We sell and service spraying machines for growers and contractors. They ask for a small agricultural spraying quadcopter for wet, steep and broken-up fields.

1. Volume: 300 a year.
2. It carries 10 litres (10 kg) of spray. It delivers at least 2 L/min over a strip about 4 m wide.
3. Without liquid but with its battery it weighs at most 22 kg, so that two people can lift it.
4. With a full tank and a fresh battery, total thrust is at least 1.8 times its weight, and it can hover for at least 7 minutes.
5. Our customers' chargers serve 12-cell packs of 44.4 V. The pack is changed by hand, without tools.
6. In flight everything stays inside a circle of 2.5 m. For the pickup it shrinks to 900 x 900 mm and at most 800 mm high. One person does this without tools and takes nothing off.
7. It survives a level landing at 3 g with a full tank, without lasting bends.
8. It senses obstacles ahead and its height over the crop, and sends the pilot a forward view.
9. It works outdoors in its own spray and is rinsed with water every day. Farm chemicals must not reach the electronics.
10. The filler is at least 70 mm wide. The tank is drained and its strainers are cleaned without tools.
11. Our dealers change motors, arms and landing gear with hand tools.
12. The maker has milling, turning, sheet metal, tube work, welding and 3D printing. Suppliers do castings, forgings, extrusions, stampings, plastic and rubber mouldings, coatings and circuit boards. Neither the shop nor its suppliers do composite lay-up.

# The design

**What the brief asks of the structure**

My mass budget is 17 kg empty and 27 kg at take-off. With no composites, the pieces add up to nearer 19.4 kg, an estimate still to be weighed. I therefore size for 29.4 kg, or 288 N.

- Hover: 288 / 4 = 72 N per rotor.
- Peak: 150 N per rotor, 600 N in all.
- Landing at 3 g: 3 x 288 = 865 N, or 216 N per leg.

**Lift inside a 2.5 m circle**

1. *Rotors: 30 inch (762 mm), 700 mm from the centre.* The tips reach 1,081 mm out, and neighbouring discs clear each other by 990 - 762 = 228 mm. Hover at 4 x 70 N takes about 3.9 kW, or 88 A; at 72 N it takes 92 A. Rotors of 24 inch need about a quarter more, 115 A, and 80% of a 16 Ah pack then lasts 6.7 minutes, under the target. Rotors of 36 inch with the same tip gap sweep 2.53 m, over the limit.

2. *Direct-drive outrunners of 100 rpm/V.* Peak thrust needs 6 N m at 4,250 rpm. The motor gives 0.0955 N m/A, so that is 63 A against a controller of 80 A. Hover needs 2.9 N m, or 30 A. The shaft runs in two 6901 bearings. The lower outer ring is bonded and takes the thrust; the upper one floats on a wave spring. Vanes in the bell draw cooling air up through the base.

3. *Hinged blades of glass-filled nylon.* They are flung out in flight and swing in for transport. Each pulls 2.6 kN at full speed, so a metal eye is moulded into its boss. A yoke and a strap hold the pivot at both ends.

**Folding without opening a lead or a hose**

4. *The arms fold sideways.* The rotors stand 990 mm apart, so a rigid frame can't fit in 900 mm. Arms that fold down would swing the spray rods inward under the tank, at the pump's height. Instead each arm turns 130 degrees about a vertical pin 348 mm out, all the same way round. With the blades stowed, the machine fits in about 800 x 800 mm. The joints' friction holds a folded arm with only about 1.6 N m; with the machine on its side, the arm pulls with about 18 N x 330 mm = 6 N m. So a strap 15 mm wide and 2.5 m long comes in the box. It goes round the four motors, under the blades, and its buckle closes by hand. Pulled to 20 N, it presses each arm on its stop with 20 N x 439 mm = 8.8 N m. It comes off before the arms unfold. Left lying on the machine it could reach a propeller, so it is yellow, and the pilot's start list has it put away. The strap isn't in the model yet, and must join the parts before release.

5. *A threaded sleeve locks each fold.* A lever latch is quicker, but it carries the arm's moment at one point and needs adjusting as it wears. The sleeve surrounds the split, screws on to the outer half by an M50 x 2 thread, and pulls the butt faces together. The moment there is 150 N x 352 mm = 53 N m. If the sleeve alone carried it, its thinnest section would see about 13 MPa. It unscrews over 14.5 mm, then slides back to 46 mm.

6. *Leads and hose pass through the joint.* The hose lies 27 mm from the pin's axis and bends on that radius. The leads' slack is coiled in the arm root.

**Carrying the arms**

7. *Two 1.9 mm plates, 48 mm apart, with the arm roots between them.* Each arm brings 150 N x 587 mm = 88 N m. Across the plates' middle planes, 49.9 mm apart, that is 1.76 kN, or 440 N at each of four M4 bolts. The bolt holes see 440 / (4 x 1.9) = 58 MPa. A single 3.8 mm plate, bent over the 63 mm between bolt rows, would see about 580 MPa; 6061-T6 yields at 240. I choose 6061-T6 because the steel clinch nuts need sheet softer than themselves.

8. *Cast roots and drawn tubes.* The root changes from a 58 x 40 mm box to a 35 mm round spigot. The outer tube is 35 x 1.2 mm and sees 46 N m / 1,041 mm3 = 44 MPa at the knuckle's mouth.

**Ten litres that don't shift the balance**

9. *Tank under the centre, battery on its deck.* With the tank 200 mm to one side, emptying it would move the centre of gravity by 10 x 200 / 29.4 = 68 mm. The tank rests on clamps on the landing gear's rails, so in a landing its weight reaches the skids without passing the plates. Two recesses in the deck dip about 25 mm into a full tank and damp the slosh there; once the level falls below them, the liquid moves freely.

10. *The pack slides out forward, over the filler.* The filler cap is dished, and its rim passes 2.8 mm under the pack. A sprung pin locks the pack.

11. *One nozzle under each rotor.* The downwash carries the spray into the crop. The rear rods splay outward by 8 degrees. Four nozzles of 0.6 L/min at 3 bar give 2.4 L/min. The bought diaphragm pump gives 5 L/min and up to 3.5 bar.

**Standing on the field**

12. *Four bent legs, 18 x 1.5 mm, on skids 624 mm apart.* At 3 g a rear leg sees at most 216 N x 228 mm = 49 N m where it leaves its bracket, or 166 MPa. Foam sleeves soften the contact. A crossbar ties the two front legs and carries both radars.

**Keeping spray out**

13. *A canopy and a skirt meet on a foam seal.* Rubber closes the gaps round arms, legs and antenna. Foam bungs shut the hollow roots, leads pass membrane grommets, and the distribution board is coated.

**Making 300 a year**

- Canopy and skirt: vacuum-formed ASA, drafted 3 degrees.
- Tank: rotationally moulded HDPE. Slots and wide holes in the parts bolted to it take up its scatter.
- Arm roots: gravity die cast A356 over a sand core; only the joints are machined.
- Blades: injection moulded, 1,200 of each hand a year.
- Plates, sheet brackets, tray: laser cut, and bent where needed.
- Knuckles, sleeves, motor parts: turned, and milled or drilled where needed.
- Pod housings and hub yokes: milled from block.
- Landing gear: bent, coped and welded tube, then powder coated.
- Bought: stators, magnets, controllers, bearings, pump, nozzles, battery, radars, camera, avionics and fittings.

**Cables and hoses**

- Two 8 AWG leads run from the battery plug to bolted lugs on the distribution board. Pulling the plug cuts all power.
- Each arm carries two power leads, one throttle lead and an 8 mm hose.
- Liquid runs from sump to flow meter, pump, tees and arms.

**Order of assembly**

1. Weld and coat the gear; push on foam and leg brackets.
2. Fit out the lower plate and screw it to the gear from below.
3. Fit pump and tray to the tank, and clamp it to the rails.
4. Clamp the radars to the crossbar.
5. Build the arms with their motors, lay them on the lower plate and plug them in.
6. Bolt the top plate down through the roots; fit avionics, canopy and antenna.
7. Fit rods, nozzles and propellers, then the battery.

**Check against the brief**

1. 300 a year: the processes suit it.
2. 10 L: about 10.2 L below the filler, to be tested. Flow: met, 2.4 L/min against 2. Strip of 4 m: to be tested.
3. 22 kg: about 19.4 kg, to be weighed.
4. Thrust: 600 / 288 = 2.1 on a fresh pack, to be tested; it falls as the voltage drops. Hover: 12.8 Ah / 92 A = 8.3 minutes, to be tested.
5. 12-cell pack of 44.4 V, changed by hand: met; plug, latch pin and pack all pull without tools.
6. Circle: met, 2.16 m of 2.5. Folded: met, about 800 x 800 mm of 900 x 900, and 687 mm high of 800. One person, no tools, nothing taken off: met; sleeves, arms and blades move by hand and stay on.
7. Landing: the legs hold at their brackets by the sum above, 166 of 240 MPa. At the rails' welds, softened by the heat, they see 216 N x 120 mm, or 88 MPa, to be tested. The lower plate beside the leg brackets is estimated at 120 MPa, to be tested. Landing on one skid could double the leg's stress to 332 MPa and bend it. The brief asks only for a level landing, but on steep fields one skid can touch first, so a stronger leg tube is to be worked out.
8. Two radars and a camera are fitted; their range is to be tested.
9. Spray and rinsing: to be tested. Spray that enters an arm by its hose slot can pass the open lead bush to the speed controller. That is potted, but the bush needs a seal.
10. Filler: met, 86 mm, and 83 mm at the strainer's mouth, against 70. Draining and strainers: met; the hose pulls off, the sump cap unscrews by hand and brings its strainer with it, and the filler's basket lifts out.
11. Hand tools: met for landing gear and arms. The gear comes off with the body shut, once tank and radars are unclamped from it; an arm change means lifting the top plate, because the arm's leads run unbroken to the board. Missed for a motor alone: its phase leads have no plug, so the dealer solders them or changes the whole arm. Step 2 at the end is to cure this.
12. Processes: met; those listed above are all on the brief's list, and none is composite lay-up.

Weak spots, all still open:

- Tightened by hand to 5 N m, the lock sleeve clamps with about 0.6 kN. With that, the butt faces start to gap at about 5 N m and tip open at about 15. Hover already brings 72 N x 352 mm = 25 N m, so in flight the sleeve bridges the joint. The pressure on its lands is to be worked out, and wear there needs a test.
- The fork's give cuts an unlocked fold's friction from a nominal 3 N m to about 1.6. A folded arm may swing on a steep slope until the strap is on, so the strap is closed before anyone lifts the machine. To hold the arm until then, a catch at its folded stop is to be worked out before release.
- Building without composites adds about 2.4 kg to my mass budget; the scales must show that it stays under the brief's 22 kg.

**To be done next**

The model below has none of these changes yet. All hold up its release: the first and third because someone could be hurt, the second and fourth because the brief asks for them.

1. Give each lock sleeve a sprung catch, released by hand, so that it can't unscrew in flight and let the arm fold. Its place and strength are to be worked out, and the joint's wear test is to be run with it.
2. Put a plug that carries 63 A in each of a motor's three phase leads, inside the pod. Above the controller the pocket is 10 mm high, but only 6 mm under the shaft's turning screw; how the plugs and their slack lie clear of it is to be worked out.
3. Add the transport strap, and a catch that holds each arm at its folded stop.
4. Seal the lead bush in each pod, so that spray in the arm can't reach the speed controller.

design.py (build123d, millimetres) builds the pieces and their assembly, and ends with product, the parts list, where each made piece names the folder of its shop programs. Its other words: bodies: what moves as one, the first standing still; joins: how the copies of a body hold; joints: a tree, each at 0 in the pose drawn; stops: copies that meet at the end of a range; cables: drawn only; order: each copy with the way it comes from, and how far; show: about six seconds of the product at work; carries: the load of its use; yearly: how many are made in a year; spec: the ratings, loads, sizes and flows of such a product; drives: what moves each axis; tools: tool points with their payload; balances: it walks, flies, swims or balances. Part 1 of 4:

FILE: design.py
"""Crop spraying quadcopter: 10 litres, four folding arms, 30 inch propellers, 12 cells."""
import math
from functools import cache

from build123d import *


# Axes. Arms count from front right to rear right, rear left and front left; along an arm, x runs outward.
ARM_Z = 556
ARM_ANGLES = (-45, 45, 135, 225)
FOLD_R, ROTOR_R = 348, 700
FOLD_ANGLE = 130  # all arms fold the same way round
HUB_ANGLES = (36, 99, 90, 121)
BLADE_LAGS = ((1, -1), (-2, 2), (2, -2), (1, -1))

# Holes for screws
CLEAR = {3: 3.4, 4: 4.5, 6: 6.4}
PITCH = {3: 0.5, 4: 0.7, 6: 1}
CLINCH = {3: (4.2, 6.3, 1.5), 4: (5.4, 7.9, 2)}  # self-clinching nuts: hole, body, height
CLINCH_HOLE = CLINCH[3][0]

# Centre frame. An octagon is (half width, half length, distance of the corner facets).
PLATE_T = 1.9
PLATE_PLAN, PLATE_CORNER = (131, 138, 149), 8
PLATE_GAP = 48
DECK_Z = ARM_Z - PLATE_GAP / 2  # upper face of the lower plate
BELLY_Z = DECK_Z - PLATE_T
TOP_Z = DECK_Z + PLATE_GAP + PLATE_T
GROMMET_HOLE, GROMMETS = 20, ((0, -120), (92, 0))
BATTERY_LEADS, SIDE_LEADS = ((0, -3.2, 6), (0, 3.2, 6)), ((-2, -3, 4), (-3, 2, 2.5), (3, 0, 3.5))  # place in the grommet, and diameter
AERIAL_X, AERIAL_Y, AERIAL_L, AERIAL_TIP, AERIAL_STUD = 106, -56, 75, (8, 25), 12
TOP_WINDOWS = (((-48, 0), 26, 56), ((48, 0), 26, 56), ((0, -82), 50, 56))
MAST_R, MAST_SIDE = 170, -11
FOOT_D, FOOT_T, FOOT_BOSS, FOOT_H, FOOT_SCREW_Y = 26, 3, 12, 18, 9.5
MAST_D, MAST_WALL, MAST_L = 8, 1, 93
ANTENNA_D, ANTENNA_H = 62, 14
BOARD_PLAN, BOARD_T, POST_H = (66, 66, 54), 2.4, 8
BOARD_Z = DECK_Z + POST_H
BOARD_HOLES = tuple((x, y) for x in (-47, 47) for y in (-23, 23))
OUTLET_R, OUTLET_PITCH, OUTLET_HOLE, OUTLET_SIZE, OUTLET_IN, OUTLET_PLUG = 30, 10.9, 3.8, (24.6, 20.8, 10.2), 10, 16  # XT90: pins, body, and the plug's nose and grip
OUTLET_TAB, OUTLET_TAB_SLOT = (9.4, 9.45), (1.4, 0.6)
LUG_T, LUG_W, LUG_BARREL, LUG_L = 2, 12, 8, 24  # the battery leads' cable lugs, bolted to the board
BOARD_PORTS = {"plus": (-10, -49), "minus": (10, -49), "pump": (55, 0), "power module": (-55, 0), "throttles": (0, 53)}
SIGNAL_PORT = (30, 16)  # beside each outlet

# Shell
CANOPY_Z, CANOPY_T, SHELL_DRAFT, CANOPY_ROUND = 531, 1.9, 3, 3
CANOPY_PLAN = (136, 144, 155)  # inside, at the rim
CANOPY_BODIES = ((CANOPY_PLAN, 59, 9, 78), ((94, 141, 149), 66, 11, 66), ((56, 151, 143), 62, 8, 74))  # wings, spine, nose: plan, wall height, roof height, roof slope from upright
NOTCH_W, NOTCH_H, NOTCH_CORNER = 65, TOP_Z - PLATE_T - CANOPY_Z, 3.048
MAST_TONGUE_W, ANTENNA_LEAD_Y = FOOT_D + 4, 11  # the antenna's lead lies on its tongue, so the canopy lifts off without it
TONGUE_NOTCH_W, TONGUE_NOTCH_H = MAST_TONGUE_W + 4, NOTCH_H + 7
CANOPY_SCREW_Y, CANOPY_SCREW_H = 50, 13
LEAD_HOLE, LEAD_HOLE_Y, SIGNAL_D = 11, 3, 2.5  # the camera's plug passes the hole behind it
CAMERA_H, CAMERA_SIZE, CAMERA_SCREW_X, LAMP_X, LAMP_D = 51, (92, 28, 17), 20, 30, 15
SKIRT_PLANS, SKIRT_T, SKIRT_GAP, SKIRT_ROUND = (CANOPY_PLAN, CANOPY_BODIES[2][0]), 1.5, 4, 2
RIM_SEAL_T, SEAM, RIM_SEAL_OUT, RIM_SEAL_IN = 2, 1.4, 2, 2.5  # foam between the rims, free and squeezed
SKIRT_Z = BELLY_Z - SKIRT_GAP  # inside of its floor
SKIRT_H = CANOPY_Z - SEAM - SKIRT_Z
SKIRT_SCREW_X, SKIRT_PORT = 121, 18
ANGLE_W, ANGLE_FOOT, ANGLE_H, ANGLE_BEND = 12, 22, 18, 2  # canopy bracket
SEAL_T, SEAL_FOOT_CORNER, SEAL_SQUEEZE = 4, 0.5, 2  # the seals fill the notches, and stand on the rim's foam

ROOT_W, ROOT_H, ROOT_CORNER, ROOT_LEAN, ROOT_WALL = 58, 40, 8, 0.5, 3
ROOT_X = (76, 185, 245, 296)  # inner end, start and end of the taper, outer end
PILLAR_RADII, PILLAR_Y, PILLAR_FROM, PILLAR_D, PILLAR_DRAFT = (85, 141), 31.5, 21, 9, 2  # solid pillars stand between the plates and take the bolts' clamp
PILLAR_FILLET, GATE_PAD = 1.5, (10, 6, 6)  # the casting's gate is cut off at a pad on one pillar
ROOT_SLOT_X, HOSE_SLOT = 186, (36, 10)  # where the section is deepest
BUNG_X, BUNG_T, BUNG_SLIT = 84, 8, 0.4  # foam shuts the hollow arm off from the electrics
POWER_D, COIL_X, COIL_R, COIL_PITCH = 4, 106, 9, 34
ARM_LEADS = ((-53, POWER_D), (-127, POWER_D), (60, SIGNAL_D))  # minus, plus and throttle: angle on the coil, and diameter
TUBE_D, TUBE_WALL, TUBE_SLOT_R = 35, 1.2, 488

# Folding joint, measured from the split. The sleeve is a union nut: it screws on to the outer knuckle, and its lip pulls the inner one's shoulder,
SOCKET_D, SOCKET_BORE, INNER_END, OUTER_END, TUBE_STOP = 42, 35.1, -90, 46, 12
CABLE_BORE, CABLE_Y, HOSE_Y, LEADS_Y = 25, -4, -11.5, 2  # away from the pin, so that the hose folds on a radius of 27
BARREL_D, SHOULDER_X, LOCK_D, LOCK_PITCH, LOCK_FROM, LOCK_TO = 47.5, -27, 50, 2, 5.5, 23
PIN_Y, PIN_D, PIN_L, PIN_SEAT, PIN_PLAY = 15.5, 6, 24, 6.03, 0.1
LUG_R, LUG_FILLET, LUG_RELIEF, LUG_FLAT, FORK_GAP, FORK_DEPTH = 6.5, 3.5, 9.6, 15, 14, 11
SHIM_D, SHIM_T, DISC_D, DISC_T, DISC_CONE, DISC_PRESS = 12, 0.5, 12.5, 0.7, 0.3, 0.2
TONGUE_Z = (SHIM_T - FORK_GAP / 2, FORK_GAP / 2 - (2 * DISC_T + DISC_CONE - DISC_PRESS) - SHIM_T)
SLEEVE_D, SLEEVE_END, SLEEVE_TO, SLEEVE_TRAVEL, SLEEVE_PLAY = 55, -34, 20, 46, 0.1
RING_X, RING_CORD, RING_GROOVE = -30.5, 1.5, (44.6, 2)  # an O-ring in the lip drags on the socket, so the sleeve can't run off by itself
FLUTES, FLUTE_D, FLUTE_DEPTH, FLUTE_TO = 10, 12.7, 1.2, 11
CROSS_SEAT, CROSS_SPOT, CROSS_D, CROSS_HOLE = 20.75, 6, 3, 3.1  # the cross screws' tips pin and clock root, tube and pod
INNER_SCREW_X, OUTER_SCREW_X = SLEEVE_END - SLEEVE_TRAVEL - 0.95 * CROSS_D, 38  # the inner heads stop the sleeve
ROOT_END, ROOM_R, ROOM_END = ROOT_X[3] - FOLD_R, 17, -17
INNER_OUTSIDE = [(SOCKET_D / 2 - 0.7, INNER_END), (SOCKET_D / 2, INNER_END + 2), (SOCKET_D / 2, SHOULDER_X), (BARREL_D / 2 - 0.5, SHOULDER_X), (BARREL_D / 2, SHOULDER_X + 0.5), (BARREL_D / 2, LUG_R + 1)]
INNER_INSIDE = [(SOCKET_BORE / 2 + 0.5, INNER_END), (SOCKET_BORE / 2, INNER_END + 0.5), (SOCKET_BORE / 2, ROOT_END), (ROOM_R, ROOT_END), (ROOM_R, ROOM_END - ROOM_R + CABLE_BORE / 2), (CABLE_BORE / 2, ROOM_END)]
OUTER_OUTSIDE = [(SOCKET_D / 2 - 0.5, OUTER_END), (SOCKET_D / 2, OUTER_END - 0.5), (SOCKET_D / 2, LOCK_TO), (BARREL_D / 2, LOCK_TO), (LOCK_D / 2, LOCK_TO - 1.25), (LOCK_D / 2, LOCK_FROM + 1.25),
                 (BARREL_D / 2, LOCK_FROM), (BARREL_D / 2, -LUG_R - 1)]
OUTER_INSIDE = [(SOCKET_BORE / 2 + 0.5, OUTER_END), (SOCKET_BORE / 2, OUTER_END - 0.5), (SOCKET_BORE / 2, TUBE_STOP), (CABLE_BORE / 2, TUBE_STOP)]
SLEEVE_BORE, SLEEVE_LIP, LAND_TO, RELIEF_W, RELIEF_D = BARREL_D + SLEEVE_PLAY, SOCKET_D + 0.3, 4, 4, LOCK_D + 0.4
NUT_FROM = LAND_TO + RELIEF_W
SLEEVE_OUTSIDE = [(25, SLEEVE_END), (SLEEVE_D / 2, SLEEVE_END + 10), (SLEEVE_D / 2, SLEEVE_TO - 1), (SLEEVE_D / 2 - 1, SLEEVE_TO)]
SLEEVE_LAND = [(SLEEVE_BORE / 2, LAND_TO), (SLEEVE_BORE / 2, SHOULDER_X), (SLEEVE_LIP / 2 + 0.5, SHOULDER_X), (SLEEVE_LIP / 2, SHOULDER_X - 0.5), (SLEEVE_LIP / 2, SLEEVE_END)]

# Motor pod, measured from the rotor's axis at the arm's height
POD_W, POD_TOP, POD_BOTTOM, POD_FLOOR, POD_NOSE, POD_BACK, POD_CORNER = 60, 2, -30, 4, 44, -47, 6
COLLAR_D, COLLAR_END, COLLAR_BORE, COLLAR_DEPTH = 42, -92, 35.05, 40
EAR_Y, EAR_H, EAR_SCREW_Y, EAR_SCREWS, EAR_SEAT, EAR_SPOT = POD_W / 2, 16, 24.5, (-85, -72), 7, 8
SLIT_W, SAW_D, SLIT_CENTRE = 1.5, 40, (-67, 36)
FIN_Z, FIN_GROOVE, FIN_DEPTH, FIN_X = (-9, -15, -21), 3, 1.5, (-32, 16)
POCKET_D, POCKET_X, POCKET_W, POCKET_CORNER = 50, (-38, 38), 33, 5
POD_LEAD_D, POD_LEAD_Z, LAMP_HOLE, LAMP_Z = 14, -8, 8, -15
MOTOR_SCREWS, MOTOR_SCREW_SPOT, MOTOR_SCREW_SINK = [(x, y) for x in (-30, 30) for y in (-22, 22)], 7.6, 3
ESC_SIZE = (60, 31, 16)
POD_SCREW_X = -62  # a cross screw under the collar sets the rotor's axis upright
TUBE_FROM, TUBE_TO = FOLD_R + TUBE_STOP, ROTOR_R + COLLAR_END + COLLAR_DEPTH

# Outrunner 8120
MOTOR_D, MOTOR_TOP, BASE_TOP = 90, 45, 8
STATOR_D, STATOR_BORE, STATOR_Z, STACK, SLOTS, COIL_H = 81, 34, 14, 20, 36, 3
RING_BORE, RING_Z, RING_TOP, MAGNETS, AIR_GAP = 87, 9, 40.5, 40, 0.5
SHAFT_D, BEARING_D, BEARING_W, SHAFT_HEAD, SHAFT_HEAD_H = 12, 24, 6, 16, 2  # bearings 6901
SEAT_H7, JOURNAL_K5 = BEARING_D + 0.02, SHAFT_D + 0.006  # the lower outer ring is bonded and takes the thrust; the upper one floats on a wave spring
STATOR_TOP = STATOR_Z + STACK
PRELOAD_GAP, PRELOAD_T, SHAFT_SHORT, SPACER_D, SPACER_BORE = 1.5, 0.4, 0.5, 15, SHAFT_D + 0.1  # the shaft's screw clamps the inner rings on their spacer, not through the balls
SPACER_L = STATOR_TOP - 2 * BEARING_W
CAP_UNDER, CAP_BOSS_D, CAP_TOP, CAP_BORE = 38, 36, 49, 11.97
FAN_GROOVES, FAN_W, FAN_FROM, FAN_TOP = 12, 9.525, 24, 43.5  # vanes under the cap draw air in through the base and out at the rim
INLET_D, INLET_R, INLET_ANGLES = 8, 37, [side + a for side in (90, 270) for a in (-24, -8, 8, 24)]
PHASE_HOLE_X, PHASE_HOLE, BASE_BORE, SHAFT_TAP = -33, 9, 21.5, 12
BASE_UPPER = [(STATOR_BORE / 2 - 0.5, STATOR_TOP), (STATOR_BORE / 2 - 0.025, STATOR_TOP - 0.5), (STATOR_BORE / 2 - 0.025, STATOR_Z), (19, STATOR_Z), (19, BASE_TOP), (MOTOR_D / 2, BASE_TOP)]
BASE_LOWER = [(POCKET_D / 2 - 0.55, 0), (POCKET_D / 2 - 0.05, 0.5), (POCKET_D / 2 - 0.05, POD_TOP), (MOTOR_D / 2 - 1, POD_TOP), (MOTOR_D / 2, POD_TOP + 1)]
CAP_UPPER = [(CAP_BOSS_D / 2 - 0.5, CAP_TOP), (CAP_BOSS_D / 2, CAP_TOP - 0.5), (CAP_BOSS_D / 2, MOTOR_TOP), (MOTOR_D / 2 - 0.5, MOTOR_TOP), (MOTOR_D / 2, MOTOR_TOP - 0.5)]
CAP_LOWER = [(7.2, STATOR_TOP), (7.5, STATOR_TOP + 0.3), (7.5, CAP_UNDER), (RING_BORE / 2 - 0.5, CAP_UNDER), (RING_BORE / 2 - 0.025, CAP_UNDER + 0.5), (RING_BORE / 2 - 0.025, RING_TOP), (MOTOR_D / 2, RING_TOP)]
LOWER_SEAT, UPPER_SEAT = ([(SEAT_H7 / 2 + 0.3, 0), (SEAT_H7 / 2, 0.3), (SEAT_H7 / 2, depth), (BASE_BORE / 2, depth)] for depth in (BEARING_W, BEARING_W + PRELOAD_GAP))
SHAFT_OUTSIDE = [(SHAFT_D / 2 - 0.4, SHAFT_SHORT), (JOURNAL_K5 / 2, SHAFT_SHORT + 0.8), (JOURNAL_K5 / 2, CAP_TOP), (SHAFT_HEAD / 2, CAP_TOP), (SHAFT_HEAD / 2, CAP_TOP + SHAFT_HEAD_H)]

# Blades are paired to 5 g mm of static moment, and each rotor is balanced on its motor by sanding the heavier tip.
PIVOT_R, PIVOT_D, PIVOT_L, PIVOT_BOLT, WASHER_T = 30, 10, 16, 6, 1
WAVE_GAP, WAVE_T = 1, 0.25  # each blade swings on a clamped bush; a wave washer gives it friction
YOKE_W, YOKE_T, WAIST, BLOCK_SIZE, BLOCK_CORNER, HUB_SCREW_Y = 22, 8, (14, 34), (28, 14), 4, 11.5
STRAP_W, STRAP_T, STRAP_HOLE = 18, 2.66, 6.1
BLADE_ROOT_T, BLADE_ROOT_W, BLADE_BOSS_H, BLADE_BOSS_D, BLADE_BOSS_DRAFT, BLADE_BLEND = 6, 30, 12, 27.6, 2, 1
EYE_D, EYE_BORE, EYE_COLLAR = 19, 10.05, 24  # a metal eye is moulded into the boss, keyed by its collar; 2.6 kN at full speed gives 25 MPa in the nylon beside it
EYE_HALF = [(EYE_D / 2, BLADE_BOSS_H / 2), (EYE_D / 2, 1.5), (EYE_COLLAR / 2, 1)]
EYE_OUTSIDE, EYE_MOUTH = EYE_HALF + [(r, -z) for r, z in EYE_HALF[::-1]], [(EYE_BORE / 2 + 0.5, BLADE_BOSS_H / 2), (EYE_BORE / 2, BLADE_BOSS_H / 2 - 0.5)]
BLOCK_H = BLADE_BOSS_H + 2 * WASHER_T + WAVE_GAP
PIVOT_SINK = PIVOT_L - BLOCK_H
YOKE_TOP = CAP_TOP + YOKE_T
BLADE_Z = YOKE_TOP + WASHER_T + BLADE_BOSS_H / 2
BLADE_ROWS = (  # radius, leading edge, trailing edge, blade angle, thickness, land at the edges, camber
    (48, BLADE_ROOT_W / 2, -BLADE_ROOT_W / 2, 0, BLADE_ROOT_T, BLADE_ROOT_T, 0), (60, 17, -20, 7, 6, 4, 0.3), (78, 20, -28, 15, 5.8, 1.6, 0.9),
    (102, 23, -37, 20, 5.4, 1, 1.6), (130, 25, -41, 19, 5, 1, 2),
    (165, 25, -40, 15, 4.6, 1, 2), (205, 23, -34, 12, 4.2, 1, 1.8), (245, 21, -28, 10, 3.8, 1, 1.6), (285, 18, -23, 9, 3.4, 1, 1.3), (320, 16, -19, 8, 3, 1, 1.1),
    (348, 14, -16, 7, 2.6, 1, 0.9), (365, 12, -13, 7, 2.3, 1, 0.7), (375, 9, -9, 7, 2, 1, 0.4), (381, 4, -3, 7, 1.4, 1, 0.1))
CORNER_X, CORNER_Y = PIVOT_R - BLOCK_SIZE[0] / 2 + BLOCK_CORNER, BLOCK_SIZE[1] / 2 - BLOCK_CORNER
BLADE_SWING = 180 - math.degrees(math.asin((BLADE_ROOT_W / 2 + BLOCK_CORNER) / math.hypot(CORNER_X, CORNER_Y)) + math.atan2(CORNER_Y, CORNER_X))  # until it meets the block

# Drop rods
ROD_X, ROD_D, ROD_WALL, ROD_L, ROD_SLOT_AT = -8, 16, 1, 200, 128
MOUNT_D, MOUNT_L, MOUNT_SOCKET, FLANGE_D, FLANGE_T, FLANGE_SCREW_R = 24, 56, 50, 48, 4.8, 19
FERRULE_D, FERRULE_L, FERRULE_T = 4.5, 4, 0.8
PIP_AT, PIP_HOLE, PIP_ANGLES = 14, 4, range(0, 360, 90)  # pips in the mount catch in holes of the rod
REAR_SPLAY = 8
ROD_TOP = MOUNT_SOCKET - MOUNT_L
NOZZLE_L, NOZZLE_CLAMP_H, VALVE_Z = 48, 22, -22
HOSE_D, SUCTION_D, COUPLING_L, HOSE_IN = 8, 10, 44, 14
SOFT_FIT, FOAM_FIT = 0.8, 2  # rubber and foam are so much tighter than what they grip
COUPLING_AT, COUPLING_SLOPE = (602, 0, -104), 42

# Landing gear
GEAR_D, BRACE_D, GEAR_WALL, LEG_LEAN, LEG_BEND, LEG_Y = 18, 16, 1.5, 19, 45, 95
SKID_X, SKID_L, SKID_WALL, FOAM_D, FOAM_L = 312, 524, 2.5, 34, 120
SKID_Z, FOAM_BORE = FOAM_D / 2, GEAR_D - FOAM_FIT
STUB_X, STUB_Z, LEG_SHORT, BRACE_SHORT = 50, 515, 5, 6  # coped ends stop short of the other tube's axis
CROSSBAR_Z, LEDGE_Z, CLAMP_SPLIT = 119, 366, 1
RAIL_Z = LEDGE_Z + CLAMP_SPLIT / 2
LEG_SLOPE = math.tan(math.radians(LEG_LEAN))
KNEE_X, RAIL_X, CROSSBAR_X = (SKID_X - LEG_SLOPE * (z - SKID_Z) for z in (STUB_Z, RAIL_Z, CROSSBAR_Z))
KNEE = LEG_BEND * math.tan(math.radians(90 - LEG_LEAN) / 2)
STUB_L = KNEE_X - KNEE - STUB_X
SHIN_L = (STUB_Z - SKID_Z) / math.cos(math.radians(LEG_LEAN)) - KNEE - LEG_SHORT
BRACKET_L, BRACKET_W, BRACKET_EAR, BRACKET_UNDER, BRACKET_SCREWS = 34, 38, 10, 13, (22, 27)  # its screws go in from below, so the gear comes off with the body shut
BRACKET_BORE, SKIRT_WINDOW, LEG_SEAL = GEAR_D + 0.05, (BRACKET_L + 4, BRACKET_W + 4, 4), (BRACKET_L + 10, BRACKET_W + 8, 3)
BRACKET_OVER, BRACKET_X = BELLY_Z - STUB_Z, STUB_X + BRACKET_L / 2
BRACKET_HALF = [(5, -BRACKET_UNDER), (GEAR_D / 2, -BRACKET_EAR), (BRACKET_W / 2, -BRACKET_EAR), (BRACKET_W / 2, BRACKET_OVER)]
BRACKET_OUTLINE = BRACKET_HALF + [(-y, z) for y, z in BRACKET_HALF[::-1]]
CLAMP_W, CLAMP_H, CAP_EAR, CLAMP_SCREW_X, TAB_L, TAB_T, TAB_HOLE_X, CLAMP_Y, CLAMP_T = 35, 12, 6, 13.5, 56, 7, 49, 62, 7.94
TAB_SLOT, TRAY_HOLE, PLATE_HOLE, TRAY_WASHER = 7.5, 6.6, 5, (12, 1.6)  # they take up the moulded tank's scatter of 1 %

# Tank, measured from the ledges that it rests on. It holds 10 L below the filler, and the deck above is its air space
TANK_W, TANK_FRONT, TANK_REAR, TANK_CORNER = 310, -245, 200, (45, 55)
TANK_BOTTOM, TANK_SHOULDER, TANK_DECK, TANK_WALL, TANK_ROUND, TANK_DRAFT = -106, 26, 49, 3, 10, 2
HOPPER_ACROSS = ((52, TANK_BOTTOM), (175, -2))
HOPPER_ALONG = ((-265, -8), (-45, TANK_BOTTOM), (100, TANK_BOTTOM), (220, 4))
DECK_W, DECK_FRONT, DECK_REAR, DECK_CORNER, DECK_DRAFT = 224, -115, 150, 20, 15
NOOK_X, NOOK_W, NOOK_ROUND = 128, 36, 6
BAFFLE_SIZE, BAFFLE_Y, BAFFLE_DEPTH = (126, 14), 42, 50
NECK_Y, NECK_D, NECK_H, NECK_OPENING, NECK_HOLE, NECK_PITCH = -180, 100, 13, 86, 90, 3
TRAP_W, TRAP_H = 2.5, 2  # a relief at each neck's foot takes the spin weld's flash
SUMP_D, SUMP_H, SUMP_OPENING, SUMP_HOLE, SUMP_PITCH, SPIGOT_PLAY = 40, 16, 19, 25, 2, 0.3
INSERT_D, INSERT_L, INSERT_HOLE = 5.6, 6, 8
INSERT_HEAD, INSERT_HEAD_H = 8, 1  # tray, tabs and pump plate bear on the flush heads; their screws are tightened to 1.2 N m
TRAY_SCREW_X, TRAY_SCREW_Y = 56, 98
TRAY_SCREWS = [(x, y) for x in (-TRAY_SCREW_X, TRAY_SCREW_X) for y in (-TRAY_SCREW_Y, TRAY_SCREW_Y)]
LEDGE_SCREWS = [(x, y) for x in (TAB_HOLE_X - RAIL_X, RAIL_X - TAB_HOLE_X) for y in (-CLAMP_Y, CLAMP_Y)]
PLATE_SCREWS = [(x, y) for x in (-34, 34) for y in (42, 84)]
GASKET_T, GASKET_SET = 2, 1.6  # free and squeezed
STRAINER_LIP, STRAINER_SEAT, STRAINER_SINK = 1, 90, 1.3  # it lies below the neck's sealing face
FILLER_D, FILLER_H, FILLER_WALL, DISH_D, DISH_DEPTH, GRIPS = 105, 19, 2.5, 98, 5, 12  # shut, its rim is 3 clear of the tank
FILLER_SEAT = -DISH_DEPTH - FILLER_WALL
GASKET_ROOM = 0.4  # the threads' relief grooves hold the gaskets
VENT_AT, TETHER_AT, VENT_HOLE = (12, -33), (-13, -8), 6
SUMP_CAP_D, SUMP_CAP_FLOOR, SUMP_CAP_DEPTH, SUMP_FLUTES, SUMP_FLUTE_DEPTH, SUMP_FLUTE_L, SUMP_GASKET_BORE = 56, 9, 14.6, 8, 3, 17, 33
THIMBLE_D, THIMBLE_H, THIMBLE_FLANGE, THIMBLE_WINDOW = 18.4, 48, (30, 1.5), (8, 24)  # the outlet's strainer comes out with the cap
PORT_D, PORT_PITCH, ELBOW_H, ELBOW_REACH = 13.16, 1.337, 16.5, 27  # G1/4
SUMP_CAP_Z = LEDGE_Z + TANK_BOTTOM - SUMP_H - GASKET_SET - SUMP_CAP_FLOOR

# Pump and plumbing
PUMP_PLATE_T, PUMP_Y, PUMP_D, PUMP_DROP, PUMP_PORT_Y, PUMP_PORT_X, FOOT_H_PUMP = 4.76, 98, 52, 29, 45, 38, 5
PUMP_Z, PUMP_WASHER_T = LEDGE_Z + TANK_BOTTOM - PUMP_PLATE_T, 0.8
PUMP_FEET = [(x, y) for x in (-33, 33) for y in (-35, 7)]
METER_AT, METER_EAR_X, METER_DROP, METER_L = (74, 75), 21, 16, 56
PUMP_PLATE_OUTLINE = [(-42, 34), (42, 34), (60, 64), (103, 64), (103, 86), (60, 86), (42, 114), (-42, 114)]
TEE_ARM, MAIN_TEE, SIDE_TEE = 22, (0, 222, 320), (124, 0, 495)

# Battery and tray
BATTERY_W, BATTERY_L, BATTERY_H, BATTERY_TRAVEL = 144, 236, 76, 250
TRAY_T, TRAY_BEND, TRAY_PLAY, TRAY_WALL_L, TRAY_H, TRAY_LIP, TRAY_STOP = 1.9, 2, 1, 164, 30, 10, (60, 20)
TRAY_FRONT, TRAY_SLOTS = -112, (7, 46, 12, 26)
TRAY_Z = LEDGE_Z + TANK_DECK
BATTERY_Z = TRAY_Z + TRAY_T
LATCH_Y, LATCH_H, LATCH_D, LATCH_PITCH, LATCH_PIN, LATCH_TRAVEL = -70, 16, 8, 0.75, 4, 5
PACK_RAMP, GROOVE_FLARE, LIP_TAPER = (6, 16), (4, 30), (4, 12)  # rise and run of the lead-ins: the pack finds its rails, and pushes the latch back
PACK_SEAM, PACK_SCREW_D = 4, 5
LATCH_THREAD, BOSS_D, BOSS_T = 5, 16, 3.04  # a welded boss thickens the wall for the plunger
SOCKET_AT, SOCKET_SIZE, PLUG_L = (61, -BATTERY_L / 2 - 8, 58), (22, 16, 26), 35

# Radars, measured from the crossbar
RADAR_SIZE, RADAR_FROM, RADOME_SIZE, RADOME_H = (79, 24, 100), 27, (56, 66), 84
RADAR_CLAMP_X, RADAR_SINK, RADAR_SCREWS = 22, 3, [(x, z) for x in (-34, 34) for z in (60, 120)]
HOOD_L, HOOD_H, RADAR_PLATE_FROM = 56, 129, 20
RADAR_CASE_SCREWS = [(x, -18) for x in (-22, 22)]
ALTIMETER_SIZE, ALTIMETER_Y, ALTIMETER_SCREW_X = (60, 44, 18), 47, 22  # behind the crossbar, with 45 degrees clear about its beam
SHELF_Z, SHELF_L, SHELF_TOP = 40, 56, 57

# Avionics on the top plate: place and size
MODULES = {"controller": ((0, 0), (46, 70, 16)), "power": ((-88, 0), (30, 48, 13)), "hub": ((88, 0), (30, 48, 13)), "radio": ((0, 92), (54, 42, 14))}

UP, DOWN = (Align.CENTER, Align.CENTER, Align.MIN), (Align.CENTER, Align.CENTER, Align.MAX)
CUT = Mode.SUBTRACT


def polar(angle, along, across=0):
    a = math.radians(angle)
    return along * math.cos(a) - across * math.sin(a), along * math.sin(a) + across * math.cos(a)


def octagon(plan, less=0):
    w, l, d = plan[0] - less, plan[1] - less, (plan[2] - less) * math.sqrt(2)
    half = [(d - l, -l), (w, w - d), (w, d - w), (d - l, l)]
    return half + [(-x, -y) for x, y in half]


def facing(point, way):
    """A place whose z axis points that way."""
    return Location(Plane(point, z_dir=way))


def lathe(profile, axis=Axis.Z, mode=Mode.ADD):
    """Revolves a profile of (radius, place along the axis)."""
    plane = Plane((0, 0, 0), x_dir=(0, 1, 0), z_dir=(0, 0, -1)) if axis == Axis.X else Plane.XZ
    with BuildSketch(plane) as half:
        Polygon(*profile, align=None)
    revolve(half.sketch, axis, mode=mode)


def drill(places, d, depth):
    """Holes that run against each place's z axis."""
    with Locations(*places):
        Cylinder(d / 2, depth, align=DOWN, mode=CUT)


def sunk_heads(places, d):
    """Flush screw heads in the case of a bought unit"""
    drill(places, d + 1.2, 1)
    with Locations(*places):
        Cylinder(d / 2, 1, align=DOWN)
    drill(places, 0.45 * d, 0.8)


def at_height(points, z):
    return [(x, y, z) for x, y in points]


def from_below(points, z):
    return [facing((x, y, z), (0, 0, -1)) for x, y in points]


PILLARS = [(r, side * PILLAR_Y) for r in PILLAR_RADII for side in (-1, 1)]
SEAT_BOLTS = [polar(a, *pillar) for a in ARM_ANGLES for pillar in PILLARS]
AERIALS = [(side * AERIAL_X, AERIAL_Y) for side in (1, -1)]
LUG_BOLTS = [BOARD_PORTS["plus"], BOARD_PORTS["minus"]]
INLETS = [polar(a, INLET_R) for a in INLET_ANGLES]
BRACKETS = [(sx * BRACKET_X, sy * LEG_Y) for sx in (1, -1) for sy in (-1, 1)]
BRACKET_HOLES = [(x * BRACKET_SCREWS[0] / 2, y * BRACKET_SCREWS[1] / 2) for x in (-1, 1) for y in (-1, 1)]
LEG_SCREWS = [(x + u, y + v) for x, y in BRACKETS for u, v in BRACKET_HOLES]
SKIRT_SCREWS = [(sx * SKIRT_SCREW_X, sy * CANOPY_SCREW_Y) for sx in (1, -1) for sy in (-1, 1)]
FOOT_SCREWS = [polar(ARM_ANGLES[0], MAST_R, MAST_SIDE + y) for y in (-FOOT_SCREW_Y, FOOT_SCREW_Y)]
MAST_AT = polar(ARM_ANGLES[0], MAST_R, MAST_SIDE)
FLANGE_SCREWS = [polar(a, FLANGE_SCREW_R) for a in range(0, 360, 90)]
HUB_SCREWS = [(0, -HUB_SCREW_Y), (0, HUB_SCREW_Y)]
PIVOTS = [(PIVOT_R, 0), (-PIVOT_R, 0)]


def on_wall(angle, distance, across, height, out=CANOPY_T):
    """A place on the canopy's wall that faces that way, z pointing out of it."""
    return Rot(0, 0, angle) * Pos(distance, across, 0) * Rot(0, -SHELL_DRAFT, 0) * Location(Plane((out, 0, height), x_dir=(0, 1, 0), z_dir=(1, 0, 0)))


CANOPY_SCREWS = [on_wall(a, CANOPY_PLAN[0], y, CANOPY_SCREW_H) for a in (0, 180) for y in (-CANOPY_SCREW_Y, CANOPY_SCREW_Y)]
NOTCHES = [*[(a, 0, NOTCH_W, NOTCH_H) for a in ARM_ANGLES], (ARM_ANGLES[0], MAST_SIDE, TONGUE_NOTCH_W, TONGUE_NOTCH_H)]
CAMERA_FACE = on_wall(-90, CANOPY_BODIES[2][0][1], 0, CAMERA_H)
CAMERA_HOLES = [CAMERA_FACE * Pos(x, 0, 0) for x in (-CAMERA_SCREW_X, CAMERA_SCREW_X)]
CAMERA_LEAD_HOLE = CAMERA_FACE * Pos(0, LEAD_HOLE_Y, 0)


# Centre frame and shell

def make_lower_plate():
    with BuildPart() as plate:
        with BuildSketch() as plan:
            Polygon(*octagon(PLATE_PLAN), align=None)
            fillet(plan.vertices(), PLATE_CORNER)
        extrude(amount=PLATE_T)
        drill(at_height(SEAT_BOLTS + LEG_SCREWS, PLATE_T), CLINCH[4][0], PLATE_T)
        drill(at_height(AERIALS, PLATE_T), CLEAR[6], PLATE_T)
        drill(at_height(SKIRT_SCREWS + list(BOARD_HOLES), PLATE_T), CLEAR[3], PLATE_T)
        drill(at_height(GROMMETS, PLATE_T), GROMMET_HOLE, PLATE_T)
    return plate.part


def make_top_plate():
    with BuildPart() as plate:
        with BuildSketch() as plan:
            Polygon(*octagon(PLATE_PLAN), align=None)
            fillet(plan.vertices(), PLATE_CORNER)
            with Locations(polar(ARM_ANGLES[0], MAST_R - 15, MAST_SIDE)):
                SlotCenterToCenter(30, MAST_TONGUE_W, rotation=ARM_ANGLES[0])  # tongue for the antenna
            for place, w, l in TOP_WINDOWS:
                with Locations(place):
                    RectangleRounded(w, l, 8, mode=CUT)
        extrude(amount=PLATE_T)
        drill(at_height(SEAT_BOLTS, PLATE_T), CLEAR[4], PLATE_T)
        drill(at_height(FOOT_SCREWS, PLATE_T), CLINCH_HOLE, PLATE_T)
    return plate.part


@cache
def canopy_form(out):
    """The canopy's inside, grown by out: three faceted bodies with rounded edges, which run on below the rim."""
    below = 10
    with BuildPart() as form:
        for plan, wall, roof, slope in CANOPY_BODIES:
            with BuildPart() as facets:
                with BuildSketch(Plane.XY.offset(-below)):
                    Polygon(*octagon(plan, CANOPY_ROUND - below * math.tan(math.radians(SHELL_DRAFT))), align=None)
                extrude(amount=wall + below, taper=SHELL_DRAFT)
                extrude(facets.faces().sort_by(Axis.Z)[-1], amount=roof, taper=slope)
                offset(amount=CANOPY_ROUND + out)
            below += 2
    return form.part


def make_canopy():
    with BuildPart() as canopy:
        add(canopy_form(CANOPY_T))
        add(canopy_form(0), mode=CUT)
        split(bisect_by=Plane.XY)
        for angle, across, w, h in NOTCHES:
            with BuildSketch(Plane(Rot(0, 0, angle) * Plane.YZ.offset(CANOPY_PLAN[2] - 8).location)), Locations((across, 0)):
                RectangleRounded(w, 2 * h, NOTCH_CORNER)
            extrude(amount=14, mode=CUT)
        drill(CANOPY_SCREWS + CAMERA_HOLES, CLEAR[3], 2 * CANOPY_T)
        drill([CAMERA_LEAD_HOLE], LEAD_HOLE, 2 * CANOPY_T)
    return canopy.part


def skirt_form(out):
    """The skirt's inside, grown by out: it follows the canopy's wings and nose, and runs on above the rim."""
    high = 20
    with BuildPart() as form:
        for plan in SKIRT_PLANS:
            with BuildPart():
                with BuildSketch(Plane.XY.offset(SKIRT_ROUND + high)):
                    Polygon(*octagon(plan, SKIRT_ROUND - high * math.tan(math.radians(SHELL_DRAFT))), align=None)
                extrude(amount=-high, taper=SHELL_DRAFT)
                offset(amount=SKIRT_ROUND + out)
            high -= 2
    return form.part


def make_skirt():
    with BuildPart() as skirt:
        add(skirt_form(SKIRT_T))
        add(skirt_form(0), mode=CUT)
        split(bisect_by=Plane.XY.offset(SKIRT_H), keep=Keep.BOTTOM)
        with BuildSketch(), Locations(*BRACKETS):
            RectangleRounded(*SKIRT_WINDOW)
        extrude(amount=-SKIRT_T, mode=CUT)
        drill(at_height(GROMMETS, 0), SKIRT_PORT, SKIRT_T)
        drill(at_height(SKIRT_SCREWS, 0), CLEAR[3], SKIRT_T)
        drill(at_height(AERIALS, 0), CLEAR[6], SKIRT_T)
    return skirt.part


def make_rim_seal():
    with BuildPart() as seal:
        with BuildSketch():
            for less, mode in ((-RIM_SEAL_OUT, Mode.ADD), (RIM_SEAL_IN, CUT)):
                for plan in SKIRT_PLANS:
                    Polygon(*octagon(plan, less), align=None, mode=mode)
        extrude(amount=RIM_SEAL_T)
    return seal.part


def make_leg_seal():
    """It lies over a window of the skirt, and grips the leg's bracket."""
    with BuildPart() as seal:
        with BuildSketch():
            RectangleRounded(*LEG_SEAL)
            Rectangle(BRACKET_L - SOFT_FIT, BRACKET_W - SOFT_FIT, mode=CUT)
        extrude(amount=GASKET_T)
    return seal.part


def make_canopy_bracket():
    """An angle whose heel is the origin; its upright leans with the canopy's wall."""
    lean = math.tan(math.radians(SHELL_DRAFT))
    with BuildPart() as angle:
        with BuildSketch(Plane.XZ) as section:
            inward = polar(180 + SHELL_DRAFT, PLATE_T)
            top = (-lean * ANGLE_H, ANGLE_H)
            Polygon((-ANGLE_FOOT, 0), (0, 0), top, (top[0] + inward[0], top[1] + inward[1]), (-PLATE_T * (lean + math.hypot(1, lean)), PLATE_T), (-ANGLE_FOOT, PLATE_T), align=None)
            fillet(section.vertices().sort_by_distance((0, 0, 0))[1], ANGLE_BEND)
            fillet(section.vertices().sort_by_distance((0, 0, 0))[0], ANGLE_BEND + PLATE_T)
        extrude(amount=ANGLE_W / 2, both=True)
        drill([ANGLE_FOOT_HOLE, ANGLE_WALL_HOLE], CLINCH_HOLE, PLATE_T)
    return angle.part


HEEL_X = CANOPY_PLAN[0] - (DECK_Z - CANOPY_Z) * math.tan(math.radians(SHELL_DRAFT))
ANGLE_FOOT_HOLE = Pos(SKIRT_SCREW_X - HEEL_X, 0, PLATE_T)
ANGLE_WALL_HOLE = Pos(-HEEL_X, 0, CANOPY_Z - DECK_Z) * on_wall(0, CANOPY_PLAN[0], 0, CANOPY_SCREW_H, 0)


SEAL_OPENING, SEAL_H, SEAL_UNDER = (ROOT_W - SEAL_SQUEEZE, ROOT_H - SEAL_SQUEEZE), NOTCH_H, ARM_Z - CANOPY_Z


def make_arm_seal():
    with BuildPart() as seal:
        with BuildSketch() as face:
            with Locations((0, -SEAL_UNDER)):
                Rectangle(NOTCH_W, SEAL_H, align=(Align.CENTER, Align.MIN))
            fillet(face.vertices().group_by(Axis.Y)[0], SEAL_FOOT_CORNER)
            fillet(face.vertices().group_by(Axis.Y)[-1], NOTCH_CORNER)
            RectangleRounded(*SEAL_OPENING, ROOT_CORNER, mode=CUT)
        extrude(amount=SEAL_T)
    return seal.part


def make_tongue_seal():
    """A bridge over the antenna's tongue and lead, which fills their notch."""
    with BuildPart() as seal:
        with BuildSketch() as face:
            Rectangle(TONGUE_NOTCH_W, TONGUE_NOTCH_H - NOTCH_H, align=(Align.CENTER, Align.MIN))
            fillet(face.vertices().group_by(Axis.Y)[-1], NOTCH_CORNER)
            Rectangle(MAST_TONGUE_W, 2 * PLATE_T, mode=CUT)
            with Locations((ANTENNA_LEAD_Y, PLATE_T)):
                SlotOverall(2 * SIGNAL_D, SIGNAL_D, rotation=90, mode=CUT)
        extrude(amount=SEAL_T)
    return seal.part


def make_distribution_board():
    with BuildPart() as board:
        with BuildSketch():
            Polygon(*octagon(BOARD_PLAN), align=None)
            for a in ARM_ANGLES:
                with Locations(*[polar(a, OUTLET_R + OUTLET_TAB[0], side * OUTLET_TAB[1]) for side in (1, -1)]):
                    SlotOverall(*OUTLET_TAB_SLOT, rotation=a, mode=CUT)
        extrude(amount=BOARD_T)
        drill(at_height(BOARD_HOLES, BOARD_T), 3.2, BOARD_T)
        drill(at_height([polar(a, OUTLET_R, side * OUTLET_PITCH / 2) for a in ARM_ANGLES for side in (1, -1)], BOARD_T), OUTLET_HOLE, BOARD_T)
        drill(at_height(LUG_BOLTS, BOARD_T), CLEAR[6], BOARD_T)
    return board.part


FOOT_OUTSIDE = [(FOOT_BOSS / 2 - 0.5, FOOT_H), (FOOT_BOSS / 2, FOOT_H - 0.5), (FOOT_BOSS / 2, FOOT_T), (FOOT_D / 2, FOOT_T), (FOOT_D / 2, 0)]


def make_mast_foot():
    with BuildPart() as foot:
        lathe([(0, FOOT_H), *FOOT_OUTSIDE, (0, 0)])
        drill([(0, 0, FOOT_H)], MAST_D + 0.1, FOOT_H - FOOT_T)
        drill([(0, y, FOOT_T) for y in (-FOOT_SCREW_Y, FOOT_SCREW_Y)], CLEAR[3], FOOT_T)
    return foot.part


def make_mast():
    with BuildPart() as mast:
        with BuildSketch():
            Circle(MAST_D / 2)
            Circle(MAST_D / 2 - MAST_WALL, mode=CUT)
        extrude(amount=MAST_L)
    return mast.part


# Arms

def root_section(x, wall, roundness):
    """A section of the root: a drafted, rounded rectangle at roundness 0 that becomes the tube's circle at 1."""
    w, h, r = ROOT_W / 2 - wall, ROOT_H / 2 - wall, ROOT_CORNER - wall
    cy, cz = w - ROOT_LEAN - r, h - r
    quarter = [(w, 0), (w - ROOT_LEAN / 2, cz / 2), (cy + r, cz), (cy + r * math.sqrt(0.5), cz + r * math.sqrt(0.5)), (cy, h), (0, h)]
    circle = [polar(a, TUBE_D / 2 - wall) for a in (0, 12, 24, 42, 60, 90)]
    quarter = [(y + (u - y) * roundness, z + (v - z) * roundness) for (y, z), (u, v) in zip(quarter, circle)]
    upper = quarter + [(-y, z) for y, z in quarter[-2::-1]]
    ring = [(x, y, z) for y, z in upper + [(y, -z) for y, z in upper[-2::-1]]]
    spans = [ring[i:i + 3] for i in range(0, len(ring) - 1, 2)]
    return Face(Wire([Edge.make_line(a, c) if roundness == 0 and i in (0, 2, 4, 5, 7, 9) else Edge.make_three_point_arc(a, b, c) for i, (a, b, c) in enumerate(spans)]))


def root_body(wall):
    """Box and taper, less that wall."""
    steps = [k / 4 for k in range(5)]
    loft([root_section(ROOT_X[1] + t * (ROOT_X[2] - ROOT_X[1]), wall, 1 - (1 - t) ** 1.7) for t in steps])
    extrude(root_section(ROOT_X[1], wall, 0), ROOT_X[1] - ROOT_X[0], dir=(-1, 0, 0))


@cache
def root_outside(stock=0):
    """With stock, as it is cast: larger at the spigot and at the pillars' ends."""
    r, foot = TUBE_D / 2, PILLAR_D + PLATE_GAP * math.tan(math.radians(PILLAR_DRAFT))
    spigot = [(r, ROOT_X[2] + 7), (r + stock, ROOT_X[2] + 11), (r + stock, ROOT_X[3])] if stock else [(r, ROOT_X[3] - 0.8), (r - 0.8, ROOT_X[3])]
    with BuildPart() as root:
        root_body(0)
        split(bisect_by=Plane.XY)
        with BuildSketch(), Locations(*[(x, math.copysign(PILLAR_Y + PILLAR_FROM, y) / 2) for x, y in PILLARS]):
            SlotCenterToCenter(PILLAR_Y - PILLAR_FROM, foot, rotation=90)
        extrude(amount=PLATE_GAP / 2 + stock, taper=PILLAR_DRAFT)
        fillet(root.edges(Select.NEW).filter_by(lambda edge: edge.center().Z > 0.1), PILLAR_FILLET)
        mirror(about=Plane.XY)
        lathe([(0, ROOT_X[2]), (r, ROOT_X[2]), *spigot, (0, ROOT_X[3])], Axis.X)
        with Locations((PILLAR_RADII[1], PILLAR_Y, 0)):
            Box(*GATE_PAD, align=(Align.CENTER, Align.MIN, Align.CENTER))
        with BuildSketch(Plane.XY.offset(-ROOT_H / 2 - 1)), Locations((ROOT_SLOT_X, 0)):
            SlotOverall(*HOSE_SLOT)
        extrude(amount=12, taper=PILLAR_DRAFT, mode=CUT)
    return root.part


@cache
def root_room():
    with BuildPart() as room:
        root_body(ROOT_WALL)
        lathe([(0, ROOT_X[2]), (TUBE_D / 2 - ROOT_WALL, ROOT_X[2]), (TUBE_D / 2 - ROOT_WALL, ROOT_X[3]), (0, ROOT_X[3])], Axis.X)
    return room.part


def cross_holes(x, r):
    return [facing((x, 0, side * r), (0, 0, side)) for side in (1, -1)]

def make_arm_root():
    with BuildPart() as root:
        add(root_outside())
        add(root_room(), mode=CUT)
        drill(at_height(PILLARS, PLATE_GAP / 2), CLEAR[4], PLATE_GAP)
        drill(cross_holes(FOLD_R + INNER_SCREW_X, CROSS_SEAT), CROSS_HOLE, 8)
    return root.part


def make_root_bung():
    """The arm's leads are laid in through its slits."""
    with BuildPart() as bung:
        with BuildSketch():
            RectangleRounded(ROOT_W - 2 * ROOT_WALL + FOAM_FIT, ROOT_H - 2 * ROOT_WALL + FOAM_FIT, ROOT_CORNER - ROOT_WALL + FOAM_FIT / 2)
            for angle, d in ARM_LEADS:
                with Locations(polar(angle, COIL_R)):
                    Circle(d / 2, mode=CUT)
                    Rectangle(BUNG_SLIT, ROOT_H, align=(Align.CENTER, Align.MIN if angle > 0 else Align.MAX), mode=CUT)
        extrude(amount=BUNG_T)
    return bung.part


def knuckle_plan(side):
    """What stays of a knuckle that lies on that side of the split: butt face, lug round the pin, and the bevel that stops the fold."""
    reach = 100
    with BuildSketch() as plan:
        bevel = polar(90 - side * FOLD_ANGLE / 2, 30)
        corners = [(0, -30), (side * reach, -30), (side * reach, PIN_Y + bevel[1]), (bevel[0], PIN_Y + bevel[1]), (0, PIN_Y)]
        Polygon(*corners[::side], align=None)
        with Locations((0, PIN_Y)):
            Circle(LUG_R)
        fillet(plan.vertices().filter_by(lambda v: abs(math.hypot(v.X, v.Y - PIN_Y) - LUG_R) < 0.01 and side * v.X > -0.01 and v.Y != PIN_Y), LUG_FILLET)
    return plan.sketch


def about_pin(side):
    """A place on the pin's axis, beyond the knuckle on that side."""
    return facing((0, PIN_Y, side * LOCK_D / 2), (0, 0, side))


def make_inner_knuckle():
    with BuildPart() as knuckle:
        lathe([*INNER_OUTSIDE, (0, LUG_R + 1), (0, ROOM_END), *INNER_INSIDE[::-1]], Axis.X)
        drill([facing((LUG_R + 1, CABLE_Y, 0), (1, 0, 0))], CABLE_BORE, LUG_R + 1 - SHOULDER_X)
        extrude(knuckle_plan(-1), LOCK_D, both=True, mode=Mode.INTERSECT)
        with BuildSketch(Plane.XZ.offset(LUG_RELIEF - PIN_Y)):
            RectangleRounded(2 * FORK_DEPTH, FORK_GAP, LUG_FILLET)
        extrude(amount=-LOCK_D / 2, mode=CUT)
        drill([about_pin(1), about_pin(-1)], LUG_FLAT, (LOCK_D - PIN_L) / 2)
        drill([about_pin(1)], PIN_SEAT, LOCK_D)
        drill(cross_holes(INNER_SCREW_X, CROSS_SEAT + 2), CROSS_SPOT, 2)
        drill(cross_holes(INNER_SCREW_X, CROSS_SEAT), CROSS_D, 4)
    return knuckle.part


def make_outer_knuckle():
    with BuildPart() as knuckle:
        lathe([*OUTER_OUTSIDE, (0, -LUG_R - 1), (0, TUBE_STOP), *OUTER_INSIDE[::-1]], Axis.X)
        drill([facing((TUBE_STOP, CABLE_Y, 0), (1, 0, 0))], CABLE_BORE, TUBE_STOP + LUG_R + 1)
        extrude(knuckle_plan(1), LOCK_D, both=True, mode=Mode.INTERSECT)
        for side, face in zip((-1, 1), TONGUE_Z):
            drill([about_pin(side)], 2 * LUG_RELIEF, LOCK_D / 2 - side * face)
        drill([about_pin(1)], PIN_D + PIN_PLAY, LOCK_D)
        drill(cross_holes(OUTER_SCREW_X, CROSS_SEAT + 2), CROSS_SPOT, 2)
        drill(cross_holes(OUTER_SCREW_X, CROSS_SEAT), CROSS_D, 4)
    return knuckle.part


FLUTE_CENTRES = [polar(360 * k / FLUTES, (SLEEVE_D + FLUTE_D) / 2 - FLUTE_DEPTH) for k in range(FLUTES)]


def make_lock_sleeve():
    with BuildPart() as sleeve:
        lathe([*SLEEVE_OUTSIDE, (LOCK_D / 2, SLEEVE_TO), (LOCK_D / 2, NUT_FROM), (RELIEF_D / 2, NUT_FROM), (RELIEF_D / 2, LAND_TO), *SLEEVE_LAND], Axis.X)
        drill([facing((RING_X + RING_GROOVE[1] / 2, 0, 0), (1, 0, 0))], *RING_GROOVE)
        drill([facing((SLEEVE_END, y, z), (-1, 0, 0)) for y, z in FLUTE_CENTRES], FLUTE_D, FLUTE_TO - SLEEVE_END)
    return sleeve.part


TUBE_HOLES = [*cross_holes(OUTER_SCREW_X - TUBE_STOP, TUBE_D / 2), cross_holes(ROTOR_R + POD_SCREW_X - TUBE_FROM, TUBE_D / 2)[1]]


def make_arm_tube():
    with BuildPart() as tube:
        with BuildSketch(Plane.YZ):
            Circle(TUBE_D / 2)
            Circle(TUBE_D / 2 - TUBE_WALL, mode=CUT)
        extrude(amount=TUBE_TO - TUBE_FROM)
        with BuildSketch(), Locations((TUBE_SLOT_R - TUBE_FROM, 0)):
            SlotOverall(*HOSE_SLOT)
        extrude(amount=-TUBE_D, mode=CUT)
        drill(TUBE_HOLES, CROSS_HOLE, TUBE_WALL + 1)
    return tube.part


# Motor pods

def pod_plan():
    with BuildSketch() as plan:
        Circle(POD_NOSE)
        with Locations((POD_BACK, 0)):
            Rectangle(-POD_BACK, POD_W, align=(Align.MIN, Align.CENTER))
        Rectangle(4 * POD_NOSE, POD_W, mode=Mode.INTERSECT)
        fillet(plan.vertices().filter_by(lambda v: v.X > 1 and abs(v.Y) > 1), POD_CORNER)
    return plan.sketch


def pod_pocket():
    with BuildSketch() as pocket:
        with Locations((POCKET_X[0], 0)):
            RectangleRounded(POCKET_X[1] - POCKET_X[0], POCKET_W, POCKET_CORNER, align=(Align.MIN, Align.CENTER))
        Circle(POCKET_D / 2)
    return pocket.sketch


def collar_section():
    """The tube clamp, drawn out on one side to the ears of its two screws."""
    touch = math.degrees(math.atan2(EAR_H / 2, EAR_Y) + math.acos(COLLAR_D / 2 / math.hypot(EAR_Y, EAR_H / 2)))
    with BuildSketch() as section:
        with BuildLine():
            ThreePointArc(polar(touch, COLLAR_D / 2), (-COLLAR_D / 2, 0), polar(-touch, COLLAR_D / 2))
            Polyline(polar(-touch, COLLAR_D / 2), (EAR_Y, -EAR_H / 2), (EAR_Y, EAR_H / 2), polar(touch, COLLAR_D / 2))
        make_face()
    return section.sketch


EAR_HOLES = [(x, EAR_SCREW_Y) for x in EAR_SCREWS]
MOUNT_HOLES = [(ROD_X + x, y) for x, y in FLANGE_SCREWS]
POD_SCREW = cross_holes(POD_SCREW_X, CROSS_SEAT)[1]


def make_pod_housing():
    with BuildPart() as pod:
        extrude(Plane.XY.offset(POD_BOTTOM) * pod_plan(), POD_TOP - POD_BOTTOM)
        extrude(Plane.YZ.offset(COLLAR_END) * collar_section(), POD_BACK - COLLAR_END, dir=(1, 0, 0))
        extrude(Plane.XY.offset(POD_BOTTOM + POD_FLOOR) * pod_pocket(), -POD_BOTTOM, mode=CUT)
        lathe([(0, COLLAR_END), (COLLAR_BORE / 2 + 0.5, COLLAR_END), (COLLAR_BORE / 2, COLLAR_END + 0.5), (COLLAR_BORE / 2, COLLAR_END + COLLAR_DEPTH), (0, COLLAR_END + COLLAR_DEPTH)], Axis.X, CUT)
        drill([facing((COLLAR_END, 0, POD_LEAD_Z), (-1, 0, 0))], POD_LEAD_D, POCKET_X[0] - COLLAR_END + 1)
        with BuildSketch(), Locations((SLIT_CENTRE[0] - SAW_D / 2, SLIT_CENTRE[1])):
            SlotCenterToCenter(SAW_D, SAW_D)
        extrude(amount=SLIT_W / 2, both=True, mode=CUT)
        for z in FIN_Z:  # cooling grooves
            with BuildSketch(Plane.XY.offset(z)), Locations(*[(sum(FIN_X) / 2, side * ((POD_W + SAW_D) / 2 - FIN_DEPTH)) for side in (1, -1)]):
                SlotCenterToCenter(FIN_X[1] - FIN_X[0], SAW_D)
            extrude(amount=FIN_GROOVE, mode=CUT)
        drill(at_height(EAR_HOLES, COLLAR_D / 2), EAR_SPOT, COLLAR_D / 2 - EAR_SEAT)
        drill(at_height(EAR_HOLES, EAR_SEAT), CLEAR[4], EAR_SEAT)
        drill(at_height(EAR_HOLES, 0), 4, COLLAR_D / 2)
        drill(at_height(MOTOR_SCREWS, POD_TOP), CLEAR[4], POD_TOP - POD_BOTTOM)
        drill(from_below(MOTOR_SCREWS, POD_BOTTOM), MOTOR_SCREW_SPOT, MOTOR_SCREW_SINK)
        drill(from_below(MOUNT_HOLES, POD_BOTTOM), 3, POD_FLOOR)
        drill([POD_SCREW * Pos(0, 0, 2)], CROSS_SPOT, 2)
        drill([POD_SCREW], CROSS_D, 4)
        drill([facing((POD_NOSE, 0, LAMP_Z), (1, 0, 0))], LAMP_HOLE, POD_NOSE - POCKET_X[1] + 1)
    return pod.part


def make_motor_base():
    with BuildPart() as base:
        lathe(BASE_LOWER + BASE_UPPER[::-1] + [(r, STATOR_TOP - z) for r, z in UPPER_SEAT] + LOWER_SEAT[::-1])
        drill(at_height(MOTOR_SCREWS, BASE_TOP), 4, BASE_TOP)
        drill([(PHASE_HOLE_X, 0, BASE_TOP)], PHASE_HOLE, BASE_TOP)
        drill(at_height(INLETS, BASE_TOP), INLET_D, BASE_TOP)
    return base.part


def make_bell_cap():
    with BuildPart() as cap:
        lathe([(CAP_BORE / 2, STATOR_TOP), *CAP_LOWER, *CAP_UPPER[::-1], (CAP_BORE / 2 + 0.5, CAP_TOP), (CAP_BORE / 2, CAP_TOP - 0.5)])
        with BuildSketch(Plane.XY.offset(CAP_UNDER)), PolarLocations(MOTOR_D / 2, FAN_GROOVES):
            SlotCenterToCenter(MOTOR_D - 2 * FAN_FROM, FAN_W)
        extrude(amount=FAN_TOP - CAP_UNDER, mode=CUT)
        drill(at_height(HUB_SCREWS, CAP_TOP), 4, CAP_TOP - CAP_UNDER)
    return cap.part


def make_motor_shaft():
    with BuildPart() as shaft:
        lathe([(0, SHAFT_SHORT), *SHAFT_OUTSIDE, (0, CAP_TOP + SHAFT_HEAD_H)])
        drill(from_below([(0, 0)], 0), 5, SHAFT_TAP)
        drill(from_below([(0, 0)], 0), 4.2, SHAFT_TAP + 3)
    return shaft.part


def make_bearing_spacer():
    with BuildPart() as spacer:
        lathe([(SPACER_BORE / 2, 0), (SPACER_D / 2, 0), (SPACER_D / 2, SPACER_L), (SPACER_BORE / 2 + 0.5, SPACER_L), (SPACER_BORE / 2, SPACER_L - 0.5)])
    return spacer.part


def make_stator():
    with BuildPart() as stator:
        with BuildSketch():
            Circle(30)
            with PolarLocations(STATOR_D / 2 - 6.1, SLOTS):
                Rectangle(10, 2.4)
            with PolarLocations(STATOR_D / 2 - 0.7, SLOTS):
                Rectangle(1.2, 5.6)
            Circle(STATOR_BORE / 2, mode=CUT)
            with PolarLocations(23.5, 12):
                Circle(3.5, mode=CUT)
        extrude(amount=STACK)
        with BuildSketch(Plane.XY.offset(-COIL_H)), PolarLocations(34.5, SLOTS):
            Rectangle(8, 4.8)  # a coil on each tooth
        extrude(amount=STACK + 2 * COIL_H)
    return stator.part


def make_magnet_ring():
    with BuildPart() as ring:
        with BuildSketch(Plane.XY.offset(RING_Z)):
            Circle(MOTOR_D / 2)
            Circle(RING_BORE / 2, mode=CUT)
        extrude(amount=RING_TOP - RING_Z)
        with BuildSketch(Plane.XY.offset(STATOR_Z)), PolarLocations(STATOR_D / 2 + AIR_GAP, MAGNETS):
            Rectangle(2.8, 5.2, align=(Align.MIN, Align.CENTER))
        extrude(amount=STACK)
    return ring.part


def make_bearing_inner():
    with BuildPart() as ring:
        lathe([(SHAFT_D / 2, 0), (7.9, 0), (7.9, 2), (7.4, 2), (7.4, BEARING_W - 2), (7.9, BEARING_W - 2), (7.9, BEARING_W), (SHAFT_D / 2, BEARING_W)])
    return ring.part


def make_bearing_outer():
    half = [(7.45, 2.02), (8, 2.02), (8, 0.3), (10.2, 0.3), (10.2, 0), (BEARING_D / 2, 0)]
    with BuildPart() as ring:
        lathe(half + [(r, BEARING_W - z) for r, z in half[::-1]])
    return ring.part


def make_speed_controller():
    with BuildPart() as case:
        with BuildSketch():
            RectangleRounded(*ESC_SIZE[:2], 3)
        extrude(amount=ESC_SIZE[2])
        chamfer(case.edges().group_by(Axis.Z)[-1], 1)
    return case.part


def make_status_lamp():
    with BuildPart() as lamp:
        lathe([(0, -6), (LAMP_HOLE / 2 - 0.05, -6), (LAMP_HOLE / 2 - 0.05, 0), (7, 0), (7, 1.5), (5, 3.5), (0, 4)])
    return lamp.part
